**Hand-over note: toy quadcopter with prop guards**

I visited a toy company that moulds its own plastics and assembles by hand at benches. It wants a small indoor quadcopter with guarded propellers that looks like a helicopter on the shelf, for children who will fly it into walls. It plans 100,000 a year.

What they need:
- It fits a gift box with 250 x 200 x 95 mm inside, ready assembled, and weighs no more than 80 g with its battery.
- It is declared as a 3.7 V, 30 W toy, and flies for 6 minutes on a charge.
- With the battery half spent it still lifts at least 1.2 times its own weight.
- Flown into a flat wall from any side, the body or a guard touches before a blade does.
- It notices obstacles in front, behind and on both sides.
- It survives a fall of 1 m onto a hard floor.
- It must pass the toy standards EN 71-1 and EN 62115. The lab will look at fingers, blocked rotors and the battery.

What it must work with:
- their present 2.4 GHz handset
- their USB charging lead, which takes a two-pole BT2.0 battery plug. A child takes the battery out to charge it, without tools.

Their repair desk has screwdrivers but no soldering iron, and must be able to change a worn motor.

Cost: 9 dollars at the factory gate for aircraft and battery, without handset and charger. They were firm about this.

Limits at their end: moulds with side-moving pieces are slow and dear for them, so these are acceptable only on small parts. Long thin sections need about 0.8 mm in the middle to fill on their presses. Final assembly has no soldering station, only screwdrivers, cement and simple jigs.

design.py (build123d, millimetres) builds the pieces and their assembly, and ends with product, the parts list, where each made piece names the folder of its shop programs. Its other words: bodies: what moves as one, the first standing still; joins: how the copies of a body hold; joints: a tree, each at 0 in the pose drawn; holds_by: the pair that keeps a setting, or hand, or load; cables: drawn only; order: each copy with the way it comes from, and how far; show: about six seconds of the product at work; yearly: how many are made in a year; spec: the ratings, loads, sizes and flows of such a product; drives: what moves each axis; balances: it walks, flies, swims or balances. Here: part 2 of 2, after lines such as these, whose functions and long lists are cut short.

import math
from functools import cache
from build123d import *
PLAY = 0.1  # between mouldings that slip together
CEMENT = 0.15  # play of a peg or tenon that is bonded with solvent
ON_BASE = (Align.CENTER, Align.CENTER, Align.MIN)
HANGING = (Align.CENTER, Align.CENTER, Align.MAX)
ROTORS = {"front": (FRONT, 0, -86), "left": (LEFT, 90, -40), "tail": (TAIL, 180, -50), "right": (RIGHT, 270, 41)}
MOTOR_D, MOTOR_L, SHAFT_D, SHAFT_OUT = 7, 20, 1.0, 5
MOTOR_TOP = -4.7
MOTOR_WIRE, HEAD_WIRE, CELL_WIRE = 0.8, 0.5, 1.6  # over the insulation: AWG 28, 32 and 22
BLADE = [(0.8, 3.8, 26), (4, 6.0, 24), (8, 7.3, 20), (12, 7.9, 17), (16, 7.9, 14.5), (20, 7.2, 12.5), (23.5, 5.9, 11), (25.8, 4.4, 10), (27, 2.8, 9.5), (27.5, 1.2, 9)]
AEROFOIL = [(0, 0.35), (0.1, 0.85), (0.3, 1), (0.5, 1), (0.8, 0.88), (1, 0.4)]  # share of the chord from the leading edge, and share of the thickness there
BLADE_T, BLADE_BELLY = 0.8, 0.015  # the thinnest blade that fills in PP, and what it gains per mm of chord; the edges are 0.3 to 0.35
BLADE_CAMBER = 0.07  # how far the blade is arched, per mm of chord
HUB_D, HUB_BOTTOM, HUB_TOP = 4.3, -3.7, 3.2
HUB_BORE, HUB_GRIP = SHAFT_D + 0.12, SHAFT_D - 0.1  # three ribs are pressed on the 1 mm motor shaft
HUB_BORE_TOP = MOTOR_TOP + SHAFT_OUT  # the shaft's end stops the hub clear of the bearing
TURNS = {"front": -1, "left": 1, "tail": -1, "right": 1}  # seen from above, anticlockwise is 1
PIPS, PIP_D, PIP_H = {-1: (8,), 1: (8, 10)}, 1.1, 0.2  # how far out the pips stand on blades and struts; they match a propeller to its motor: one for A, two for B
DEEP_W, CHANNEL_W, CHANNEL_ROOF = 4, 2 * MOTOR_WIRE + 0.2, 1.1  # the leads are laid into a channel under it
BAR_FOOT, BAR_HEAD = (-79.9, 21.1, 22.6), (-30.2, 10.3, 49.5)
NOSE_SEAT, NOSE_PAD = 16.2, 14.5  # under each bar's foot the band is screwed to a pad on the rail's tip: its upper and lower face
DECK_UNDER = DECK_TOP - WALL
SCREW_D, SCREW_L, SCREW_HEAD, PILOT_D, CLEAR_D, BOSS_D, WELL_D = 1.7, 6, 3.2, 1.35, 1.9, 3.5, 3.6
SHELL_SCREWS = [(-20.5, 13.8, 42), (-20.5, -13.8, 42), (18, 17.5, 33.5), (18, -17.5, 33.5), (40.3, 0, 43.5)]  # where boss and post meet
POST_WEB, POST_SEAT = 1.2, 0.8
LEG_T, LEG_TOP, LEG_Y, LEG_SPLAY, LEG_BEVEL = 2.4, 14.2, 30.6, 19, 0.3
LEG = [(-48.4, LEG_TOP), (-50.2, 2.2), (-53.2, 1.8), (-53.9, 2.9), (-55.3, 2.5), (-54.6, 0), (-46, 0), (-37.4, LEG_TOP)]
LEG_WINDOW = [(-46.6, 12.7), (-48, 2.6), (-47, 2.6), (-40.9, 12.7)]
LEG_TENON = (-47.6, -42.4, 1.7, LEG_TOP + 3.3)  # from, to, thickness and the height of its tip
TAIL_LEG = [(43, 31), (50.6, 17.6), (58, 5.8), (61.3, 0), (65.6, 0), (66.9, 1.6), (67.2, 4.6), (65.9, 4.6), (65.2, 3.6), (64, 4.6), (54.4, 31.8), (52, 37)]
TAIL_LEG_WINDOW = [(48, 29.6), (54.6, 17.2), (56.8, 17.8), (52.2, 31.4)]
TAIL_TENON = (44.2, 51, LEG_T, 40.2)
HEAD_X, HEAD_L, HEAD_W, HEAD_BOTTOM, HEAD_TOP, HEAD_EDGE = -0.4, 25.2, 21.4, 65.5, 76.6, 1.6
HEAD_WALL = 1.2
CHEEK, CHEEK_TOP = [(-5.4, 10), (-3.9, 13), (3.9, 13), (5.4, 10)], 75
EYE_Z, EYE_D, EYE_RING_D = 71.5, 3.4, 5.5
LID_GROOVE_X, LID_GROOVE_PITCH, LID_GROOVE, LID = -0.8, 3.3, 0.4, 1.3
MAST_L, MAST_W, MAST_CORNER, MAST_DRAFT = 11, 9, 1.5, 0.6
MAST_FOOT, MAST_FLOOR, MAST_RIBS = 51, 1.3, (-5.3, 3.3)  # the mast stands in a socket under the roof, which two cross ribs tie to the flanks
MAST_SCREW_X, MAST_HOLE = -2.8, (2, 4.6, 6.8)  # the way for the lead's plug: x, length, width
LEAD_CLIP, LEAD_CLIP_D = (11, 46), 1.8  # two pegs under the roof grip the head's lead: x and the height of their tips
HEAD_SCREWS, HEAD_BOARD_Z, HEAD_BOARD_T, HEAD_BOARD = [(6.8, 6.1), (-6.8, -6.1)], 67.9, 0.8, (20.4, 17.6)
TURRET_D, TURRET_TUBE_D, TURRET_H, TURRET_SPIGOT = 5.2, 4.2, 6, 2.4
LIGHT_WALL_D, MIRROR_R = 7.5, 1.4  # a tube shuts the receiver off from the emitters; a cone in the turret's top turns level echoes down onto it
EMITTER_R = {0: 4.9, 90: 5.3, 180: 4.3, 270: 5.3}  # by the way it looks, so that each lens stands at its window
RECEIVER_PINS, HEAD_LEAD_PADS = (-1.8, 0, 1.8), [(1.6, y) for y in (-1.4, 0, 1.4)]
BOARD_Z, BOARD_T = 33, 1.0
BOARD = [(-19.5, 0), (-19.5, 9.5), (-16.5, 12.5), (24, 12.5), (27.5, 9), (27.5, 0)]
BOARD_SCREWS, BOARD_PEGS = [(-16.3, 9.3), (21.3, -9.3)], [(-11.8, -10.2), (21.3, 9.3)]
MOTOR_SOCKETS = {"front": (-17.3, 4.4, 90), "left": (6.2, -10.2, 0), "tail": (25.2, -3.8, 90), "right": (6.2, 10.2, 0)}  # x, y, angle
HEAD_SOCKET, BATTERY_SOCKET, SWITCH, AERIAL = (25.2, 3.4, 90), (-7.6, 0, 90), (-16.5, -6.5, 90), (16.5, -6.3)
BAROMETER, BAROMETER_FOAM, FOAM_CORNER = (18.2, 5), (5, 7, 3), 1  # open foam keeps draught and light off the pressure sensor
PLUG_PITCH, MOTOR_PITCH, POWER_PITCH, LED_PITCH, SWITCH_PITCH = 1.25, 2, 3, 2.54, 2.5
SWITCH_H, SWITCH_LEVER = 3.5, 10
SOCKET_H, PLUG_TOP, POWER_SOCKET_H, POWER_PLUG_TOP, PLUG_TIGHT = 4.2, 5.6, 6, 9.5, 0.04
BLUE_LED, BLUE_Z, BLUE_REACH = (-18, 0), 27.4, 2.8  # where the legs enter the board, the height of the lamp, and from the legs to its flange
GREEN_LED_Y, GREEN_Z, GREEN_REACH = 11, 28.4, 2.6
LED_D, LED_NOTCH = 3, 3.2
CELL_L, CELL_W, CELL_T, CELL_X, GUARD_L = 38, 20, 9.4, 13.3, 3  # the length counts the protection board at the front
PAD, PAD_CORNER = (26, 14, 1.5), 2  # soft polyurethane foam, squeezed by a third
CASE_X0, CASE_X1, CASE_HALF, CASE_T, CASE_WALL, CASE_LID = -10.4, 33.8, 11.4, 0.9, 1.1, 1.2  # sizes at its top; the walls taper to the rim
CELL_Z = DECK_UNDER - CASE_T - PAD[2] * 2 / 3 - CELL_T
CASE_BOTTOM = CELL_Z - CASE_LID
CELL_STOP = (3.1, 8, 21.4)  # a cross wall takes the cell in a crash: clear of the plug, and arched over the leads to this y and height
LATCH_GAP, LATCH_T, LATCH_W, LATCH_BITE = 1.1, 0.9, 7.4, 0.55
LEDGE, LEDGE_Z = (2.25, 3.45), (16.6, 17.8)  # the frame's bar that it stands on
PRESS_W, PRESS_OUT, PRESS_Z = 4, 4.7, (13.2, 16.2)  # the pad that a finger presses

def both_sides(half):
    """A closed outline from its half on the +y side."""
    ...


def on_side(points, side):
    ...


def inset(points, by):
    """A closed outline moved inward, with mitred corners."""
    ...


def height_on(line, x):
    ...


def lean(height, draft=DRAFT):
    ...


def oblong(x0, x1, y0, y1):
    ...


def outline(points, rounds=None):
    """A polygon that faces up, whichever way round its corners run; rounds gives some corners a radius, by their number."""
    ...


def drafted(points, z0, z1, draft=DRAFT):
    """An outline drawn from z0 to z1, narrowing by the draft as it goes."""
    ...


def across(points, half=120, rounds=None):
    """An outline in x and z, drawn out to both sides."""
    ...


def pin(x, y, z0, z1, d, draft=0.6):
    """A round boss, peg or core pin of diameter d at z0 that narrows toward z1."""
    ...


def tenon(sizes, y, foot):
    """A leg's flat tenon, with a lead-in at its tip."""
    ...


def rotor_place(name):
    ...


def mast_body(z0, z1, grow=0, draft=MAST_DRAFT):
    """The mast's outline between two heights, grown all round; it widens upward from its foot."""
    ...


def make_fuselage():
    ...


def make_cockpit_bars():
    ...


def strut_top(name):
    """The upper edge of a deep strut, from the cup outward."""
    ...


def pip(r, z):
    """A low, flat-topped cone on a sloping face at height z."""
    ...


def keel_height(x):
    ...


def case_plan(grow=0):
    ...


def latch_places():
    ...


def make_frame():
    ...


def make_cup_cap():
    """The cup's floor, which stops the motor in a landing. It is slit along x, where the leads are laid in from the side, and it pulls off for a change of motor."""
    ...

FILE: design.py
def latch():
    """An arm that hangs from the case's top: a barb at each edge stands on the frame's ledge, and the pad between them reaches out under it."""
    seat, (low, high), top = LEDGE_Z[1] + PLAY, PRESS_Z, DECK_UNDER
    inner, tip = LATCH_GAP + lean(top - seat, 0.6), LEDGE[0] + LATCH_BITE
    back = [(-0.5, top), (-0.5, top - CASE_T), (LATCH_GAP, top - CASE_T)]
    front = [(LATCH_GAP + LATCH_T, top - 0.4), (LATCH_GAP + LATCH_T - 0.4, top)]
    barb = [(inner, seat), (tip, seat), (tip, seat + 0.3), (inner + LATCH_T - 0.02, seat + 2)]
    pad = [(inner, seat), (inner + 0.05, high - CASE_T), (PRESS_OUT - CASE_T - 0.05, high - CASE_T), (PRESS_OUT - CASE_T, low), (PRESS_OUT, low), (PRESS_OUT - 0.05, high - 0.3), (PRESS_OUT - 0.35, high),
           (inner + LATCH_T + 0.03, high), (inner + LATCH_T - 0.02, seat + 2)]
    with BuildPart() as arm:
        add(across(back + barb + front) & drafted(oblong(-1, 6, -LATCH_W / 2, LATCH_W / 2), seat - 1, top + 1, 0.6))
        add(drafted(oblong(-1, 6, -PRESS_W / 2, PRESS_W / 2), low - 1, top + 1, 0), mode=Mode.SUBTRACT)
        add(across(back + pad + front, PRESS_W / 2))
    return arm.part


def case_room():
    return drafted(case_plan(-CASE_WALL), DECK_UNDER - CASE_T, CASE_BOTTOM, -0.6)


def make_battery_case():
    near, far, arch = CELL_STOP
    stop, x = CELL_X - CELL_L / 2 - 0.2, BATTERY_SOCKET[0]
    with BuildPart() as case:
        add(drafted(case_plan(), DECK_UNDER, CASE_BOTTOM, 0.6))
        chamfer(case.edges().group_by(Axis.Z)[-1], 0.4)
        add(case_room(), mode=Mode.SUBTRACT)
        for side in (1, -1):
            wall = [(near, DECK_UNDER - 0.5), (near + 0.05, arch), (far, arch), (far + 0.05, CELL_Z), (CASE_HALF - 0.5, CELL_Z), (CASE_HALF - 0.5, DECK_UNDER - 0.5)]
            add(Rot(0, 0, 90 * side) * across(wall, 20) & drafted(oblong(stop - CASE_WALL, stop, -20, 20), DECK_UNDER, CELL_Z - 1, 0.6))
            rear = CELL_X + CELL_L / 2 + 0.2  # the lid stops on the cross wall and on two ribs at the rear
            add(drafted(on_side(oblong(rear - 0.1, CASE_X1 - 0.4, far - 1, far + 1), side), DECK_UNDER - 0.5, CELL_Z, 0.6))
        add([place * latch() for place in latch_places()])

        # The plug's nose and key stand through the top, with play to find the socket
        with BuildSketch(Plane.XY.offset(DECK_UNDER - CASE_T)):
            with Locations((x, 0)):
                Rectangle(2.6 + 3 * PLAY, POWER_PITCH + 2 + 3 * PLAY)
                Rectangle(2, 1.2, align=(Align.MIN, Align.CENTER))
        extrude(amount=CASE_T, mode=Mode.SUBTRACT)
    return case.part


def make_battery_lid():
    x = BATTERY_SOCKET[0]
    with BuildPart() as lid:
        add(drafted(case_plan(lean(DECK_UNDER - CASE_T - CASE_BOTTOM, 0.6) - CASE_WALL - 0.02), CASE_BOTTOM, CELL_Z, 0.6))
        add(drafted(oblong(x - 1.4, x + 1.4, -0.68, 0.68), CELL_Z - 0.2, BOARD_Z - POWER_PLUG_TOP, 0.6))  # backs the plug, between its leads
    return lid.part


def splayed(points, half, bevel):
    """A leg's outline, drawn out to both sides of its leaning middle plane, and moved in by the bevel at both faces."""
    def ring(shape, dy):
        return Wire.make_polygon([(x, LEG_Y + lean(LEG_TOP - z, LEG_SPLAY) * math.copysign(1, LEG_TOP - z) + dy, z) for x, z in shape])

    face, flat = inset(points, bevel), LEG_T / 2 - LEG_BEVEL
    return Solid.make_loft([ring(face, -half), ring(points, -flat), ring(points, flat), ring(face, half)], ruled=True)


def make_right_leg():
    with BuildPart() as leg:
        add(splayed(LEG, LEG_T / 2, LEG_BEVEL))
        add(splayed(LEG_WINDOW, LEG_T / 2 + 0.1, -LEG_BEVEL), mode=Mode.SUBTRACT)
        add(tenon(LEG_TENON, LEG_Y, LEG_TOP - 0.5))
    return leg.part


def make_left_leg():
    with BuildPart() as leg:
        add(mirror(make_right_leg(), Plane.XZ, mode=Mode.PRIVATE))
    return leg.part


def make_tail_leg():
    with BuildPart() as leg:
        with BuildSketch(Plane.XZ):
            add(outline([(TAIL_LEG[0][0], keel_height(TAIL_LEG[0][0]))] + TAIL_LEG[1:]))
            with BuildSketch(mode=Mode.SUBTRACT) as window:
                add(outline(TAIL_LEG_WINDOW))
                fillet(window.vertices(), 0.7)
        extrude(amount=LEG_T / 2, both=True)
        faces = leg.faces().filter_by(Axis.Y)
        chamfer([edge for face in faces for edge in face.inner_wires()[0].edges()], LEG_BEVEL)
        add(tenon(TAIL_TENON, 0, keel_height(TAIL_TENON[0]) - 0.1))
    return leg.part


# ---------------------------------------------------------------- propellers

def blade_edges(chord, angle, hand):
    """Leading and trailing edge in the blade's section."""
    y, z = chord / 2 * math.cos(math.radians(angle)), chord / 2 * math.sin(math.radians(angle))
    return (hand * y, z), (-hand * y, -z)


def blade_face(chord, angle, hand, side):
    """The upper (1) or the lower (-1) face in the blade's section, from the leading edge back."""
    (y, z), _ = blade_edges(chord, angle, hand)
    half = (BLADE_T + BLADE_BELLY * chord) / 2
    return [(y * (1 - 2 * u), z * (1 - 2 * u) + 4 * u * (1 - u) * BLADE_CAMBER * chord + side * share * half) for u, share in AEROFOIL]


def propeller(hand):
    """hand: 1 turns anticlockwise seen from above, -1 clockwise."""
    with BuildPart() as blade:
        for r, chord, angle in BLADE:
            over, under = (blade_face(chord, angle, hand, side) for side in (1, -1))
            with BuildSketch(Plane.YZ.offset(r)):
                with BuildLine():
                    for face in (over, under):
                        Spline(face)
                    for end in (0, -1):
                        Line(over[end], under[end])
                make_face()
        loft()
        crest = [(r, blade_face(chord, angle, hand, 1)[3][1]) for r, chord, angle in BLADE]
        add([pip(r, height_on(crest, r)) for r in PIPS[hand]])
    with BuildPart() as prop:
        with BuildSketch(Plane.XZ) as hub:
            r = HUB_D / 2
            add(outline([(0, HUB_BOTTOM), (r - 0.1, HUB_BOTTOM), (r, 0), (r - 0.1, HUB_TOP), (0, HUB_TOP)]))
            fillet(hub.vertices().group_by(Axis.Y)[-1].sort_by(Axis.X)[-1], 1.1)
        revolve(axis=Axis.Z)
        with PolarLocations(0, 2):
            add(blade.part)
        with BuildSketch(Plane.XZ):
            r = HUB_BORE / 2
            add(outline([(0, HUB_BOTTOM), (r + 0.3, HUB_BOTTOM), (r, HUB_BOTTOM + 0.3), (r, HUB_BORE_TOP), (0, HUB_BORE_TOP)]))
        revolve(axis=Axis.Z, mode=Mode.SUBTRACT)
        with PolarLocations(0, 3):
            add(across([(r + 0.1, HUB_BOTTOM + 0.4), (r + 0.1, HUB_BORE_TOP + 0.1), (HUB_GRIP / 2, HUB_BORE_TOP + 0.1), (HUB_GRIP / 2, HUB_BOTTOM + 0.7)], 0.3))
    return prop.part


def make_propeller_a():
    return propeller(-1)


def make_propeller_b():
    return propeller(1)


# ---------------------------------------------------------------- obstacle head

def head_room():
    """The head's inside, in plan."""
    cheek = [(-4.2, HEAD_W / 2 - HEAD_WALL), (-3.1, CHEEK[1][1] - HEAD_WALL), (3.1, CHEEK[1][1] - HEAD_WALL), (4.2, HEAD_W / 2 - HEAD_WALL)]
    return both_sides([(-HEAD_L / 2 + HEAD_WALL + 0.6, cheek[0][1]), *cheek, (HEAD_L / 2 - HEAD_WALL, cheek[0][1])])


def eye_planes():
    """The outer face at each of the four windows, and how far its ring stands out."""
    reach = {180: (HEAD_L / 2 - 0.6, 1.5), 0: (HEAD_L / 2 - 0.1, 0.4), 90: (CHEEK[1][1] - 0.1, 0.45), 270: (CHEEK[1][1] - 0.1, 0.45)}
    return [(Plane((0, 0, EYE_Z), z_dir=(math.cos(math.radians(a)), math.sin(math.radians(a)), 0)).offset(r), out) for a, (r, out) in reach.items()]


@cache
def make_head_cover():
    with BuildPart() as cover:
        add(drafted(oblong(-HEAD_L / 2, HEAD_L / 2, -HEAD_W / 2, HEAD_W / 2), HEAD_BOTTOM, HEAD_TOP, 0.6))
        fillet(cover.edges().group_by(Axis.Z)[-1].filter_by(Axis.X), HEAD_EDGE)
        fillet([e for e in cover.faces().sort_by(Axis.X)[-1].edges() if e.center().Z > HEAD_BOTTOM + 0.1], 1.0)
        fillet([e for e in cover.faces().sort_by(Axis.X)[0].edges() if e.center().Z > HEAD_BOTTOM + 0.1], 0.3)
        for side in (1, -1):  # the lower edges are broken
            y = HEAD_W / 2
            add(Rot(0, 0, 90) * across([(side * (y - 0.8), HEAD_BOTTOM - 0.3), (side * (y + 0.3), HEAD_BOTTOM - 0.3), (side * (y + 0.3), HEAD_BOTTOM + 0.8)], HEAD_L), mode=Mode.SUBTRACT)
        for side in (1, -1):
            with BuildPart(mode=Mode.PRIVATE) as cheek:
                add(drafted(on_side(CHEEK, side), HEAD_BOTTOM, CHEEK_TOP, 0.6))
                chamfer(cheek.edges().group_by(Axis.Z)[-1].sort_by(Axis.Y)[-1 if side > 0 else 0], 0.9)
            add(cheek.part)
            for k in (-1, 0, 1):
                x = LID_GROOVE_X + k * LID_GROOVE_PITCH
                add(drafted(on_side([(x - 1, 6.8), (x, 6.8), (x + 2.7, 11), (x + 1.7, 11)], side), HEAD_TOP - LID_GROOVE, HEAD_TOP + 1, -8), mode=Mode.SUBTRACT)

        # Sunk front panel, and a ring round each window
        with BuildSketch(Plane.YZ.offset(-HEAD_L / 2 + 0.6)):
            with Locations((0, (HEAD_BOTTOM + HEAD_TOP) / 2)):
                RectangleRounded(HEAD_W - 1.9, HEAD_TOP - HEAD_BOTTOM - 1.8, 0.9)
        extrude(amount=-1, mode=Mode.SUBTRACT)
        for plane, out in eye_planes():
            add(Solid.make_cone(EYE_RING_D / 2 + 0.05, EYE_RING_D / 2 - 0.05, out + 0.3, plane.offset(-0.3)))

        # Inside: bosses for the base's screws and a tube from the turret down to the board, which keeps the emitters' light off the receiver
        with BuildPart(mode=Mode.PRIVATE) as room:
            add(drafted(head_room(), HEAD_BOTTOM, CHEEK_TOP - 1.4, 0.6))
            add(drafted(inset(head_room()[:1] + head_room()[5:7] + head_room()[-1:], 0.3), HEAD_BOTTOM, HEAD_TOP - LID, 0.6))
        add(room.part, mode=Mode.SUBTRACT)
        for x, y in HEAD_SCREWS:
            add(pin(x, y, HEAD_BOARD_Z + HEAD_BOARD_T, HEAD_TOP - 0.5, BOSS_D, -0.6))
            add(pin(x, y, HEAD_BOARD_Z + HEAD_BOARD_T, HEAD_TOP - 2, PILOT_D), mode=Mode.SUBTRACT)
        add(pin(0, 0, HEAD_TOP - 0.5, HEAD_BOARD_Z + HEAD_BOARD_T, LIGHT_WALL_D))
        add(pin(0, 0, HEAD_TOP - TURRET_SPIGOT, HEAD_BOARD_Z, TURRET_D + CEMENT, -0.6), mode=Mode.SUBTRACT)
        add(pin(0, 0, HEAD_TOP - TURRET_SPIGOT, HEAD_TOP + 1, TURRET_D + CEMENT, 0), mode=Mode.SUBTRACT)
        for plane, out in eye_planes():
            add(Solid.make_cone(EYE_D / 2 - 0.05, EYE_D / 2 + 0.05, 3.5, plane.offset(-1.5)), mode=Mode.SUBTRACT)
    return cover.part


@cache
def make_head_base():
    with BuildPart() as base:
        add(drafted(inset(head_room(), PLAY), HEAD_BOTTOM, HEAD_BOTTOM + HEAD_WALL))
        with BuildPart(mode=Mode.PRIVATE) as mast:
            add(mast_body(MAST_FOOT, HEAD_BOTTOM))
            chamfer(mast.edges().group_by(Axis.Z)[0], 0.3)
        add(mast.part)

        # The mast is open from end to end beside its screw boss, for the lead's plug; posts under the board
        add(mast_body(MAST_FOOT, HEAD_BOTTOM + HEAD_WALL, -HEAD_WALL), mode=Mode.SUBTRACT)
        add(pin(MAST_SCREW_X, 0, MAST_FOOT + SCREW_L + 0.5, MAST_FOOT, BOSS_D, -0.6))
        add(drafted(oblong(-MAST_L / 2 + 0.4, MAST_SCREW_X, -BOSS_D / 2 + 0.4, BOSS_D / 2 - 0.4), MAST_FOOT, MAST_FOOT + SCREW_L + 0.5, 0.6))
        add(pin(MAST_SCREW_X, 0, MAST_FOOT, MAST_FOOT + SCREW_L - 0.5, PILOT_D), mode=Mode.SUBTRACT)
        for x, y in HEAD_SCREWS:
            add(pin(x, y, HEAD_BOTTOM + 0.5, HEAD_BOARD_Z, WELL_D + 2.2))
            add(pin(x, y, HEAD_BOTTOM, HEAD_BOARD_Z - HEAD_WALL, WELL_D), mode=Mode.SUBTRACT)
            add(pin(x, y, HEAD_BOTTOM, HEAD_BOARD_Z, CLEAR_D, 0), mode=Mode.SUBTRACT)
            add(pin(x, -y, HEAD_BOTTOM + 0.5, HEAD_BOARD_Z, 1.8))
    return base.part


def make_turret():
    """Black, but clear to infrared; z = 0 lies on the head's lid."""
    with BuildPart() as turret:
        with BuildSketch(Plane.XZ):
            r, tube = TURRET_D / 2, TURRET_TUBE_D / 2
            add(outline([(0, -TURRET_SPIGOT), (r - 0.3, -TURRET_SPIGOT), (r, 0.3 - TURRET_SPIGOT), (r, 0), (r + 0.45, 0), (r + 0.4, 0.5), (r, 0.9), (r - 0.1, 2.6), (tube, 3.4),
                         (tube - 0.05, TURRET_H - 0.25), (tube - 0.3, TURRET_H), (MIRROR_R, TURRET_H), (0.2, TURRET_H - MIRROR_R + 0.2), (0, TURRET_H - MIRROR_R + 0.2)]))
        revolve(axis=Axis.Z)
        with BuildPart(mode=Mode.PRIVATE) as hood:
            with BuildSketch(Plane.XZ):
                with BuildLine():
                    Polyline((-1.9, 1.9), (-1.95, 0), (1.95, 0), (1.9, 1.9))
                    ThreePointArc((1.9, 1.9), (0, 3.8), (-1.9, 1.9))
                make_face()
            extrude(amount=3.4)
            fillet([e for e in hood.faces().sort_by(Axis.Y)[0].edges() if e.center().Z > 0.1], 1.3)
        add(hood.part)
        add(pin(0, 0, -TURRET_SPIGOT, 1.6, LED_NOTCH), mode=Mode.SUBTRACT)  # room for the receiver
        add(Solid.make_cone(LED_NOTCH / 2 - 0.04, 0.6, 1.2, Plane.XY.offset(1.6)), mode=Mode.SUBTRACT)
    return turret.part


# ---------------------------------------------------------------- boards

def pin_row(place, pitch, count):
    x, y, angle = place
    steps = [(k - (count - 1) / 2) * pitch for k in range(count)]
    return [(x + s * math.cos(math.radians(angle)), y + s * math.sin(math.radians(angle))) for s in steps]


LAMPS = {"blue": (*BLUE_LED, 180), "left": (0, -GREEN_LED_Y, 270), "right": (0, GREEN_LED_Y, 90)}  # x, y, the way it looks
EMITTERS = [(r * math.cos(math.radians(a)), r * math.sin(math.radians(a)), a) for a, r in EMITTER_R.items()]
PLUG_HOLE, MOTOR_HOLE, LED_HOLE, SWITCH_HOLE, POWER_HOLE, PEG_HOLE, RECEIVER_HOLE, LEAD_HOLE = 0.5, 0.8, 0.9, 0.9, 1.3, 1.6, 0.7, 0.6


def lamp_legs(place):
    return pin_row((*place[:2], place[2] + 90), LED_PITCH, 2)


def make_flight_board():
    holes = {
        CLEAR_D: BOARD_SCREWS,
        PEG_HOLE: BOARD_PEGS,
        PLUG_HOLE: pin_row(HEAD_SOCKET, PLUG_PITCH, 3),
        MOTOR_HOLE: [p for socket in MOTOR_SOCKETS.values() for p in pin_row(socket, MOTOR_PITCH, 2)],
        LED_HOLE: [p for lamp in LAMPS.values() for p in lamp_legs(lamp)] + pin_row(SWITCH, SWITCH_PITCH, 3) + [AERIAL],
        POWER_HOLE: pin_row(BATTERY_SOCKET, POWER_PITCH, 2),
    }
    with BuildPart() as board:
        with BuildSketch():
            add(outline(both_sides(BOARD[1:-1])))
            for d, places in holes.items():
                with Locations(*places):
                    Circle(d / 2, mode=Mode.SUBTRACT)
        extrude(amount=BOARD_T)
    return board.part


def make_head_board():
    holes = {CLEAR_D: HEAD_SCREWS, LED_HOLE: [p for e in EMITTERS for p in lamp_legs(e)], RECEIVER_HOLE: [(0, y) for y in RECEIVER_PINS], LEAD_HOLE: HEAD_LEAD_PADS}
    with BuildPart() as board:
        with BuildSketch():
            Rectangle(*HEAD_BOARD)
            for d, places in holes.items():
                with Locations(*places):
                    Circle(d / 2, mode=Mode.SUBTRACT)
        extrude(amount=HEAD_BOARD_T)
    return board.part


def make_cell_pad():
    with BuildPart() as pad:
        with BuildSketch():
            RectangleRounded(*PAD[:2], PAD_CORNER)
        extrude(amount=PAD[2])
    return pad.part


def make_barometer_foam():
    with BuildPart() as foam:
        with BuildSketch():
            RectangleRounded(*BAROMETER_FOAM[:2], FOAM_CORNER)
        extrude(amount=BAROMETER_FOAM[2])
    return foam.part


# ---------------------------------------------------------------- bought parts

def make_motor_can():
    with BuildPart() as can:
        Cylinder(MOTOR_D / 2, MOTOR_L, align=HANGING)
        fillet(can.edges().group_by(Axis.Z)[-1], 0.4)
        Cylinder(1.25, 0.5, align=ON_BASE)  # the front bearing's nose
        with Locations((0, 0, -MOTOR_L)):
            Cylinder(MOTOR_D / 2 - 0.5, 0.8, mode=Mode.SUBTRACT)  # the rear cap lies inside the rim
        with Locations((0, 0, 0.5)):
            Hole(SHAFT_D / 2 + 0.03, MOTOR_L - 1.5)
    return can.part


def make_motor_shaft():
    with BuildPart() as shaft:
        with Locations((0, 0, SHAFT_OUT)):
            Cylinder(SHAFT_D / 2, SHAFT_OUT + MOTOR_L - 3, align=HANGING)
        chamfer(shaft.edges().group_by(Axis.Z)[-1], 0.1)
    return shaft.part


def make_screw():
    with BuildPart() as screw:
        with BuildSketch(Plane.XZ):
            r, head = SCREW_D / 2, SCREW_HEAD / 2
            add(outline([(0, -SCREW_L), (0.15, -SCREW_L), (r, 1.35 - SCREW_L), (r, 0), (head, 0), (head, 0.8), (1.1, 1.4), (0, 1.4)]))
        revolve(axis=Axis.Z)
        with Locations((0, 0, 1.4)), PolarLocations(0, 2, angular_range=180):
            Box(1.7, 0.4, 1.6, mode=Mode.SUBTRACT)  # cross recess
    return screw.part


def bent_lamp(reach, height, board):
    """A 3 mm lamp that looks along x, on legs bent square; z = 0 is the board's near face."""
    way = math.copysign(1, height)
    with BuildPart() as lamp:
        with BuildSketch(Plane.XZ.shift_origin((reach, 0, height))):
            with BuildLine():
                Polyline((5.2, 0), (0, 0), (0, 1.9), (1, 1.9), (1, LED_D / 2), (3.7, LED_D / 2))
                RadiusArc((3.7, LED_D / 2), (5.2, 0), LED_D / 2)
            make_face()
        revolve(axis=Axis((0, 0, height), (1, 0, 0)))
        end = -way * (board + 0.7)
        leg = [(reach + 0.2, height + way * 0.25), (-0.25, height + way * 0.25), (-0.25, end), (0.25, end), (0.25, height - way * 0.25), (reach + 0.2, height - way * 0.25)]
        with Locations((0, LED_PITCH / 2, 0), (0, -LED_PITCH / 2, 0)):
            add(across(leg, 0.25))
    return lamp.part


def make_blue_lamp():
    return bent_lamp(BLUE_REACH, BLUE_Z - BOARD_Z, BOARD_T)


def make_green_lamp():
    return bent_lamp(GREEN_REACH, GREEN_Z - BOARD_Z, BOARD_T)


def make_emitter():
    return bent_lamp(1.1, EYE_Z - HEAD_BOARD_Z - HEAD_BOARD_T, HEAD_BOARD_T)


def make_receiver():
    foot = HEAD_TOP - TURRET_SPIGOT - HEAD_BOARD_Z - HEAD_BOARD_T - 1
    with BuildPart() as receiver:
        with Locations((0, 0, foot)):
            Box(2.4, 4.4, 0.8, align=ON_BASE)
            Cylinder(LED_D / 2 - 0.05, 5.9, align=ON_BASE)
        fillet(receiver.edges().sort_by(Axis.Z)[-1], 1.4)
        with Locations(*[(0, y, foot) for y in RECEIVER_PINS]):
            Box(0.4, 0.4, foot + HEAD_BOARD_T + 0.6, align=HANGING)
    return receiver.part


def socket(poles, pitch, width, height, pin_d):
    """An upright keyed socket; z = 0 is the board's face."""
    length = (poles - 1) * pitch + 3
    with BuildPart() as part:
        Box(length, width, height, align=ON_BASE)
        with Locations((0, 0, 1)):
            Box(length - 1, width - 1, height, align=ON_BASE, mode=Mode.SUBTRACT)
            with Locations((0, width / 2, 0)):
                Box(1, 1.2, height, align=ON_BASE, mode=Mode.SUBTRACT)  # keyway
        with GridLocations(pitch, 1, poles, 1):
            Cylinder(pin_d / 2, BOARD_T + 0.8, align=HANGING)
    return part.part


def plug(poles, pitch, width, height, top):
    length = (poles - 1) * pitch + 3
    with BuildPart() as part:
        with Locations((0, 0, 1)):
            Box(length - 1 + PLUG_TIGHT, width - 1, top - 1, align=ON_BASE)
            chamfer(part.edges().group_by(Axis.Z)[0], 0.3)
            with Locations((0, width / 2 - 0.4, 0.4)):
                Box(0.9, 0.8, top - 1.4, align=ON_BASE)  # key
        with Locations((0, 0, height + 0.3)):
            Box(length, width - 0.4, top - height - 0.3, align=ON_BASE)  # grip
    return part.part


def make_motor_socket():
    return socket(2, MOTOR_PITCH, 3.4, SOCKET_H, 0.5)


def make_motor_plug():
    return plug(2, MOTOR_PITCH, 3.4, SOCKET_H, PLUG_TOP)


def make_head_socket():
    return socket(3, PLUG_PITCH, 3.2, SOCKET_H, 0.3)


def make_head_plug():
    return plug(3, PLUG_PITCH, 3.2, SOCKET_H, PLUG_TOP)


def make_battery_socket():
    return socket(2, POWER_PITCH, 3.6, POWER_SOCKET_H, 1.0)


def make_battery_plug():
    return plug(2, POWER_PITCH, 3.6, POWER_SOCKET_H + CASE_T - 0.3, POWER_PLUG_TOP)


def make_switch_body():
    with BuildPart() as body:
        Box(8.1, 3.3, SWITCH_H, align=ON_BASE)
        with Locations((0, 0, 0.8)):
            Box(8.5, 3.7, SWITCH_H - 0.8, align=ON_BASE)  # steel frame
        with Locations((0, 0, SWITCH_H)):
            Box(4.2, 1.7, 2, mode=Mode.SUBTRACT)
        with GridLocations(SWITCH_PITCH, 1, 3, 1):
            Box(0.6, 0.4, 3.2, align=HANGING)
    return body.part


def make_switch_lever():
    with BuildPart() as lever:
        with Locations((-1, 0, SWITCH_H - 0.95)):
            Box(2, 1.5, SWITCH_LEVER + 0.95, align=ON_BASE)
    return lever.part


def make_aerial():  # a quarter wave at 2.4 GHz
    with BuildPart() as aerial:
        with BuildLine():
            FilletPolyline((0, 0, -BOARD_T - 0.6), (0, 0, 11.5), (-19.5, 0, 11.5), radius=2.5)
        with BuildSketch(Plane.XY.offset(-BOARD_T - 0.6)):
            Circle(0.4)
        sweep()
    return aerial.part


def make_cell():
    with BuildPart() as cell:
        with Locations((-GUARD_L / 2, 0, 0)):
            Box(CELL_L - GUARD_L, CELL_W, CELL_T, align=ON_BASE)
        fillet(cell.edges().filter_by(Axis.X), 2)
        fillet(cell.faces().sort_by(Axis.X)[0].edges(), 0.8)
    return cell.part


def make_cell_guard():  # the protection board under its tape
    with BuildPart() as guard:
        with Locations(((CELL_L - GUARD_L) / 2, 0, 0.6)):
            Box(GUARD_L, CELL_W - 2, CELL_T - 2, align=ON_BASE)
        fillet(guard.faces().sort_by(Axis.X)[-1].edges(), 0.5)
    return guard.part


# ---------------------------------------------------------------- places and leads

def on_board(place):
    return Location((place[0], place[1], BOARD_Z + BOARD_T), (0, 0, place[2]))


def under_board(place):
    return Location((place[0], place[1], BOARD_Z), (0, 0, place[2])) * Rot(180, 0, 0)


def lamp_place(name):
    x, y, angle = LAMPS[name]
    return Location((x, y, BOARD_Z), (0, 0, angle))


def motor_place(name):
    return rotor_place(name) * Pos(0, 0, MOTOR_TOP)


def propeller_place(name):
    centre, _, angle = ROTORS[name]
    return Location(centre, (0, 0, angle))


def from_below(x, y, z):
    return Location((x, y, z), (180, 0, 0))


def cable(corners, d, finish):
    """A lead through these corners, each rounded to a little over three diameters."""
    corners = [Vector(p) for p in corners]
    through = [(corners[0], (corners[1] - corners[0]).normalized())]
    for a, b, c in zip(corners, corners[1:], corners[2:]):
        into, out = (b - a).normalized(), (c - b).normalized()
        back = max(3.05 * d * math.tan(math.radians(into.get_angle(out)) / 2), 0.4)
        through += [(b - into * back, into), (b + out * back, out)]
    through.append((corners[-1], (corners[-1] - corners[-2]).normalized()))
    return {"d": d, "finish": finish, "through": [["frame", [round(v, 2) for v in p], [round(v, 3) for v in way]] for p, way in through]}

def motor_lead(name, pole):
    """From the motor's rear cap, up the duct, along the strut's channel and through a hatch to its plug, in an arch that lets the plug be drawn. Pole 0 is plus, and ends on pin 1."""
    s, end = (MOTOR_WIRE / 2 + 0.01) * (2 * pole - 1) * (1 if name in ("front", "right") else -1), MOTOR_TOP - MOTOR_L
    under_roof = [(r, height_on(strut_top(name), r) - CHANNEL_ROOF - 0.6) for r in (5.5, 27)]
    run = [(rotor_place(name) * Pos(r, s, z)).position for r, z in ((0.3, end + 0.4), (2.1, end - 0.6), (5.5, end - 0.6), *under_roof)]
    plug_top = BOARD_Z + BOARD_T + PLUG_TOP
    x, y = pin_row(MOTOR_SOCKETS[name], MOTOR_PITCH, 2)[pole]
    arch = plug_top + 5.5
    if name == "front":
        run += [(-20 - s, s, 20.8), (-20.6 - s, 4.4 + s, 24.5), (-21 - s, 4.4 + s, 35), (-21 - s, y - 6, arch)]
    elif name == "tail":
        run += [(63, -s, 46.2), (49 + s / 3, -s, 46.5), (44 + s / 3, -3.4 - s, 46.8), (36, -3.8 - s, arch)]
    else:
        side, arch = math.copysign(1, y), arch + MOTOR_WIRE * (1 - pole)
        run += [(side * s, side * 15.2 + s, 21.2), (10, side * 14.6 + s, 24), (11, side * 13.8 + s, 35), (MOTOR_SOCKETS[name][0] + 6.7, y + s, arch)]
    colours = ("red", "blue") if TURNS[name] < 0 else ("white", "black")
    return cable(run + [(x, y, arch), (x, y, plug_top)], MOTOR_WIRE, colours[pole] + " pvc")


def head_lead(k):
    """Down the mast and through its clip; the loop behind that, 75 mm long, lets it be plugged in with the fuselage held 60 mm above."""
    (x0, y0), (x1, y1) = HEAD_LEAD_PADS[k], pin_row(HEAD_SOCKET, PLUG_PITCH, 3)[k]
    x0, s, (clip, tips) = x0 + HEAD_X, HEAD_WIRE * (k - 1), LEAD_CLIP
    loop = [(clip + 7, s, tips + 1.5), (clip + 7, s, 43.5), (-6, s, 43.5), (-6, 2 + s, 39.5), (x1 - 9, y1, 39.5), (x1 - 4, y1, 45), (x1, y1, 45)]
    return cable([(x0, y0, HEAD_BOARD_Z), (x0, y0, HEAD_BOTTOM), (x0, s, MAST_FOOT), (x0, s, tips + 1.5), *loop, (x1, y1, BOARD_Z + BOARD_T + PLUG_TOP)], HEAD_WIRE, ("red", "yellow", "black")[k] + " pvc")


def cell_lead(pole):
    """One short bend inside the case, from the protection board to the plug."""
    x, y = pin_row(BATTERY_SOCKET, POWER_PITCH, 2)[pole]
    low, guard = CELL_Z + CELL_WIRE / 2 + 0.1, (CELL_X - CELL_L / 2 - CELL_WIRE / 2 + 0.05, math.copysign(CELL_STOP[1] - 1.2, y))
    return cable([(*guard, low), (x, y, low), (x, y, BOARD_Z - POWER_PLUG_TOP)], CELL_WIRE, ("red", "black")[pole] + " silicone")


if __name__ == "__main__":
    can, shaft, cap, screw = make_motor_can(), make_motor_shaft(), make_cup_cap(), make_screw()
    propeller_a, propeller_b, green_lamp, emitter = make_propeller_a(), make_propeller_b(), make_green_lamp(), make_emitter()
    motor_socket, motor_plug = make_motor_socket(), make_motor_plug()
    head, head_board_top, cell = Pos(HEAD_X, 0, 0), HEAD_BOARD_Z + HEAD_BOARD_T, Location((CELL_X, 0, CELL_Z), (0, 0, 180))
    assembly = Compound(children=[
        Location() * make_frame(),  # Frame-1
        Location() * make_fuselage(),  # Fuselage-1
        Location() * make_cockpit_bars(),  # Cockpit bars-1
        Location() * make_left_leg(),  # Left leg-1
        Location() * make_right_leg(),  # Right leg-1
        Location() * make_tail_leg(),  # Tail leg-1
        *[motor_place(name) * can for name in ROTORS],  # Motor can
        *[motor_place(name) * shaft for name in ROTORS],  # Motor shaft
        *[rotor_place(name) * cap for name in ROTORS],  # Cup cap
        *[propeller_place(name) * propeller_a for name in ("front", "tail")],  # Propeller A
        *[propeller_place(name) * propeller_b for name in ("left", "right")],  # Propeller B
        Pos(0, 0, BOARD_Z) * make_flight_board(),  # Flight board-1
        *[on_board(MOTOR_SOCKETS[name]) * motor_socket for name in ROTORS],  # Motor socket
        *[on_board(MOTOR_SOCKETS[name]) * motor_plug for name in ROTORS],  # Motor plug
        on_board(HEAD_SOCKET) * make_head_socket(),  # Head socket-1
        on_board(HEAD_SOCKET) * make_head_plug(),  # Head plug-1
        on_board((*AERIAL, 0)) * make_aerial(),  # Aerial-1
        on_board((*BAROMETER, 0)) * make_barometer_foam(),  # Barometer foam-1
        under_board(BATTERY_SOCKET) * make_battery_socket(),  # Battery socket-1
        under_board(BATTERY_SOCKET) * make_battery_plug(),  # Battery plug-1
        under_board(SWITCH) * make_switch_body(),  # Switch body-1
        under_board(SWITCH) * make_switch_lever(),  # Switch lever-1
        lamp_place("blue") * make_blue_lamp(),  # Blue lamp-1
        *[lamp_place(name) * green_lamp for name in ("left", "right")],  # Green lamp
        cell * make_cell(),  # Cell-1
        cell * make_cell_guard(),  # Cell guard-1
        Pos(CELL_X, 0, DECK_UNDER - CASE_T - PAD[2]) * make_cell_pad(),  # Cell pad-1
        Location() * make_battery_case(),  # Battery case-1
        Location() * make_battery_lid(),  # Battery lid-1
        head * make_head_base(),  # Head base-1
        head * make_head_cover(),  # Head cover-1
        Pos(HEAD_X, 0, HEAD_TOP) * make_turret(),  # Turret-1
        Pos(HEAD_X, 0, HEAD_BOARD_Z) * make_head_board(),  # Head board-1
        *[Location((HEAD_X + x, y, head_board_top), (0, 0, angle)) * emitter for x, y, angle in EMITTERS],  # Emitter
        Pos(HEAD_X, 0, head_board_top) * make_receiver(),  # Receiver-1
        *[from_below(x, y, z - POST_WEB) * screw for x, y, z in SHELL_SCREWS],  # Screw
        *[Pos(x, y, BOARD_Z + BOARD_T) * screw for x, y in BOARD_SCREWS],  # Screw
        *[from_below(HEAD_X + x, y, HEAD_BOARD_Z - HEAD_WALL) * screw for x, y in HEAD_SCREWS],  # Screw
        from_below(HEAD_X + MAST_SCREW_X, 0, MAST_FOOT - MAST_FLOOR) * screw,  # Screw-10
        *[from_below(BAR_FOOT[0], side * BAR_FOOT[1], NOSE_PAD) * screw for side in (1, -1)],  # Screw
    ])


def copies(piece, *numbers):
    return [f"{piece}-{n}" for n in numbers]


def moulded(name, finish="#2b2c30 plastic", material="ABS"):
    return {name: {"folder": name.lower().replace(" ", "_"), "material": material, "finish": finish}}


UP, DOWN, FOUR = [0, 0, 1], [0, 0, -1], (1, 2, 3, 4)
PROPELLERS = {"front": "Propeller A-1", "left": "Propeller B-1", "tail": "Propeller A-2", "right": "Propeller B-2"}
MOTOR = "coreless motor 7 x 20, shaft 1, 3.7 V, 48000 rpm"
CELL = "lithium polymer pouch cell 942035, 3.7 V, 500 mAh, 25 C (12.5 A, 25 A for 10 s), with protection board and thermistor"
SLIDE_SWITCH = "slide switch SPDT, 8.5 x 3.7, 2 mm travel, lever 10"

product = {
    "name": "Toy quadcopter with prop guards",
    "yearly": 100000,
    "pieces": {
        **moulded("Frame"), **moulded("Fuselage"), **moulded("Cockpit bars"), **moulded("Battery case"), **moulded("Battery lid"), **moulded("Cup cap"),
        **moulded("Left leg"), **moulded("Right leg"), **moulded("Tail leg"), **moulded("Head base"), **moulded("Head cover"),
        **moulded("Turret", "black plastic, passes infrared", "PC"),
        **moulded("Propeller A", "#1fe6e0 plastic", "PP"), **moulded("Propeller B", "#1fe6e0 plastic", "PP"),
        "Flight board": {"folder": "flight_board", "material": "FR4", "finish": "green"},
        "Head board": {"folder": "head_board", "material": "FR4", "finish": "black"},
        "Cell pad": {"folder": "cell_pad", "material": "foam", "finish": "black foam"},
        "Barometer foam": {"folder": "barometer_foam", "material": "foam", "finish": "black foam"},
        "Motor can": {"bought": MOTOR, "material": "steel, nickel plated", "finish": "nickel", "grams": 3.31},
        "Motor shaft": {"bought": MOTOR, "material": "stainless steel", "finish": "steel", "grams": 0.18},
        "Motor socket": {"bought": "board socket 2 mm, 2 poles, upright, 5 A", "material": "nylon", "finish": "white plastic", "grams": 0.1},
        "Motor plug": {"bought": "crimp plug 2 mm, 2 poles, keyed, 5 A", "material": "nylon", "finish": "white plastic", "grams": 0.07},
        "Head socket": {"bought": "board socket 1.25 mm, 3 poles, upright, 1 A", "material": "nylon", "finish": "white plastic", "grams": 0.1},
        "Head plug": {"bought": "crimp plug 1.25 mm, 3 poles, keyed, 1 A", "material": "nylon", "finish": "white plastic", "grams": 0.06},
        "Battery socket": {"bought": "board socket BT2.0, 2 poles, 9 A, 15 A for 10 s", "material": "nylon", "finish": "white plastic", "grams": 0.25},
        "Battery plug": {"bought": "battery plug BT2.0, 2 poles, keyed, 9 A, 15 A for 10 s", "material": "nylon", "finish": "white plastic", "grams": 0.25},
        "Switch body": {"bought": SLIDE_SWITCH, "material": "zinc steel", "finish": "zinc steel", "grams": 0.24},
        "Switch lever": {"bought": SLIDE_SWITCH, "material": "pom", "finish": "black plastic", "grams": 0.04},
        "Aerial": {"bought": "wire aerial 2.4 GHz, 31 mm", "material": "copper", "finish": "copper", "grams": 0.08},
        "Blue lamp": {"bought": "LED 3 mm, blue, 3 V, 0.06 W, formed legs", "material": "epoxy", "finish": "#4060ff plastic", "grams": 0.1},
        "Green lamp": {"bought": "LED 3 mm, green, 3 V, 0.06 W, formed legs", "material": "epoxy", "finish": "#30e030 plastic", "grams": 0.1},
        "Emitter": {"bought": "infrared LED 3 mm, 940 nm, 1.3 V, 0.025 W, formed legs", "material": "epoxy", "finish": "black plastic", "grams": 0.1},
        "Receiver": {"bought": "infrared receiver 3 mm, 38 kHz, 2.5 to 5.5 V", "material": "epoxy", "finish": "black plastic", "grams": 0.12},
        "Cell": {"bought": CELL, "material": "foil pouch, lithium polymer", "finish": "silver foil", "grams": 14.4},
        "Cell guard": {"bought": CELL, "material": "circuit board under polyimide tape", "finish": "yellow tape", "grams": 0.5},
        "Screw": {"bought": f"TAPPING {SCREW_D}x{SCREW_L}"},
    },
    "bodies": {
        "frame": ["Frame-1"],
        **{f"{name} rotor": [f"Motor shaft-{k}", PROPELLERS[name]] for k, name in zip(FOUR, ROTORS)},
        "switch": ["Switch lever-1"],
    },
    "joins": [
        *[[f"Motor can-{k}", "Frame-1", "press"] for k in FOUR],
        *[[f"Cup cap-{k}", "Frame-1", "snap"] for k in FOUR],  # with cap and propeller pulled off, a worn motor is pushed out downward
        *[[PROPELLERS[name], f"Motor shaft-{k}", "press"] for k, name in zip(FOUR, ROTORS)],
        *[[f"{leg} leg-1", "Frame-1", "glue"] for leg in ("Left", "Right", "Tail")],  # solvent cement, also on bars and turret
        ["Cockpit bars-1", "Fuselage-1", "glue"],
        ["Turret-1", "Head cover-1", "glue"],
        ["Cell pad-1", "Battery case-1", "glue"],
        ["Barometer foam-1", "Flight board-1", "glue"],  # by its two stripes of adhesive; none lies over the sensor
        ["Battery lid-1", "Battery case-1", "weld"],  # ultrasonic; the energy director melts away and is not drawn
        ["Battery case-1", "Frame-1", "snap"],  # pinched by its two pads with 2 N, it is drawn out for charging: its plug goes into the USB charger's lead
        *[[part, "Flight board-1", "solder"] for part in [*copies("Motor socket", *FOUR), "Head socket-1", "Battery socket-1", "Switch body-1", "Aerial-1", "Blue lamp-1", *copies("Green lamp", 1, 2)]],
        *[[part, "Head board-1", "solder"] for part in [*copies("Emitter", *FOUR), "Receiver-1"]],
        *[[f"Motor plug-{k}", f"Motor socket-{k}", "press"] for k in FOUR],
        ["Head plug-1", "Head socket-1", "press"],
        ["Battery plug-1", "Battery socket-1", "press"],
    ],
    "joints": [
        *[{"name": name, "type": "hinge", "on": "frame", "moves": f"{name} rotor", "at": centre, "axis": UP} for name, (centre, _, _) in ROTORS.items()],
        {"name": "power", "type": "slide", "on": "frame", "moves": "switch", "at": [*SWITCH[:2], BOARD_Z - 3], "axis": [0, 1, 0], "range": [0, 2], "holds_by": ["Switch body-1", "Switch lever-1"]},
    ],
    # Motor 0.8 ohm and 0.74 mN m per A; cell, plug and Q5 0.05 ohm for all four; leads, plug, transistor and shunt 0.1 ohm each
    # Full throttle on a full cell (4.2 V) leaves 3.6 V at the motors: 27,300 rpm, 1.9 A and 27 g each, 1.44 times the weight of 75 g
    # Half spent (3.8 V) it leaves 3.3 V: 25,400 rpm and 24 g each, 1.28 times the weight. A hover takes 22,400 rpm, and 4.1 A from the cell
    # A blocked rotor takes up to 4.6 A, within the 5 A of its plug and transistor, and all four 14.9 A, within the 15 A that the battery's plug bears for 10 s
    # Each motor has a shunt of its own, read in every pulse; the controller cuts one that takes over 3 A for 0.2 s
    "drives": [{"joint": name, "by": [f"Motor can-{k}", f"Motor shaft-{k}"], "rated": 0.0013, "peak": 0.003, "speed": 168000} for k, name in zip(FOUR, ROTORS)],
    "balances": True,
    # Rails: VCELL, 3.7 V from the cell through the 9 A plug; VBAT, 3.7 V and 8 A behind the power transistor Q5, which the slide switch turns on and off,
    #   so that the switch cuts all four drives; +2V8, 2.8 V and 60 mA from the regulator U4 behind Q7, on the same switch, for controller, gyro, radio and head.
    # Motors: front, left, tail and right take 2 A each from VBAT through their own pair of leads, J2 to J5, and the transistors Q1 to Q4, each with a flyback diode and a shunt, R14 to R17.
    # Sensors: the gyro U2, the barometer U5 for height hold and the radio U3 with its aerial stand on the flight board; the head's emitters and receiver answer through the three-wire lead to J6.
    # Lamps: one blue and two green, soldered to the flight board and switched by Q6.
    "cables": [
        *[motor_lead(name, pole) for name in ROTORS for pole in (0, 1)],
        *[head_lead(k) for k in range(3)],
        *[cell_lead(pole) for pole in (0, 1)],
    ],
    "order": [
        {"put": ["Frame-1"]},
        *[{"put": [f"Motor can-{k}", f"Motor shaft-{k}"], "from": DOWN, "travel": 25} for k in FOUR],
        {"put": copies("Cup cap", *FOUR), "from": DOWN, "travel": 15},
        {"put": ["Left leg-1", "Right leg-1", "Tail leg-1"], "from": DOWN, "travel": 40},
        {"group": "flight unit", "steps": [
            {"put": ["Flight board-1"]},
            {"put": [*copies("Motor socket", *FOUR), "Head socket-1", "Aerial-1"], "from": UP, "travel": 10},
            {"put": ["Battery socket-1", "Blue lamp-1", *copies("Green lamp", 1, 2)], "from": DOWN, "travel": 10},
            {"put": ["Switch body-1", "Switch lever-1"], "from": DOWN, "travel": 10},
            {"put": ["Barometer foam-1"], "from": UP, "travel": 10},
        ]},
        {"put": ["@flight unit"], "from": UP, "travel": 35},
        {"put": copies("Screw", 6, 7), "from": UP, "travel": 20},
        {"put": copies("Motor plug", *FOUR), "from": UP, "travel": 20},
        {"group": "sensor unit", "steps": [
            {"put": ["Head board-1"]},
            {"put": [*copies("Emitter", *FOUR), "Receiver-1"], "from": UP, "travel": 15},
        ]},
        {"group": "head", "steps": [
            {"put": ["Head cover-1"]},
            {"put": ["Turret-1"], "from": UP, "travel": 10},
            {"put": ["@sensor unit"], "from": DOWN, "travel": 20},
            {"put": ["Head base-1"], "from": DOWN, "travel": 10},
            {"put": copies("Screw", 8, 9), "from": DOWN, "travel": 20},
        ]},
        {"group": "top", "steps": [
            {"put": ["Fuselage-1"]},
            {"put": ["Cockpit bars-1"], "from": UP, "travel": 40},
            {"put": ["@head"], "from": UP, "travel": 15},
            {"put": ["Screw-10"], "from": DOWN, "travel": 50},
        ]},
        {"put": ["Head plug-1"], "from": UP, "travel": 20},  # on its lead, with the fuselage held 60 mm above
        {"put": ["@top"], "from": UP, "travel": 60},
        {"put": copies("Screw", 1, 2, 3, 4, 5, 11, 12), "from": DOWN, "travel": 50},
        {"group": "battery", "steps": [
            {"put": ["Battery case-1"]},
            {"put": ["Cell pad-1"], "from": DOWN, "travel": 15},
            {"put": ["Battery plug-1"], "from": DOWN, "travel": 20},
            {"put": ["Cell-1", "Cell guard-1"], "from": DOWN, "travel": 15},
            {"put": ["Battery lid-1"], "from": DOWN, "travel": 15},
        ]},
        {"put": ["@battery"], "from": DOWN, "travel": 25},
        {"put": ["Propeller A-2", *copies("Propeller B", 1, 2)], "from": UP, "travel": 15},
        {"put": ["Propeller A-1"], "path": [[0, 0, 8], [0, -70, 8]]},  # through the side of the cockpit, over the band's wall
    ],
    "show": [
        {"move": {"power": 2}, "seconds": 0.5},
        {"light": True, "seconds": 0.5},
        {"move": {name: 720 * way for name, way in TURNS.items()}, "seconds": 1.5},
        {"move": {name: 4320 * way for name, way in TURNS.items()}, "seconds": 3.5, "steady": True},
    ],
    "spec": {"grams": 75, "volts": 3.7, "watts": 30, "run_hours": 0.1},
}
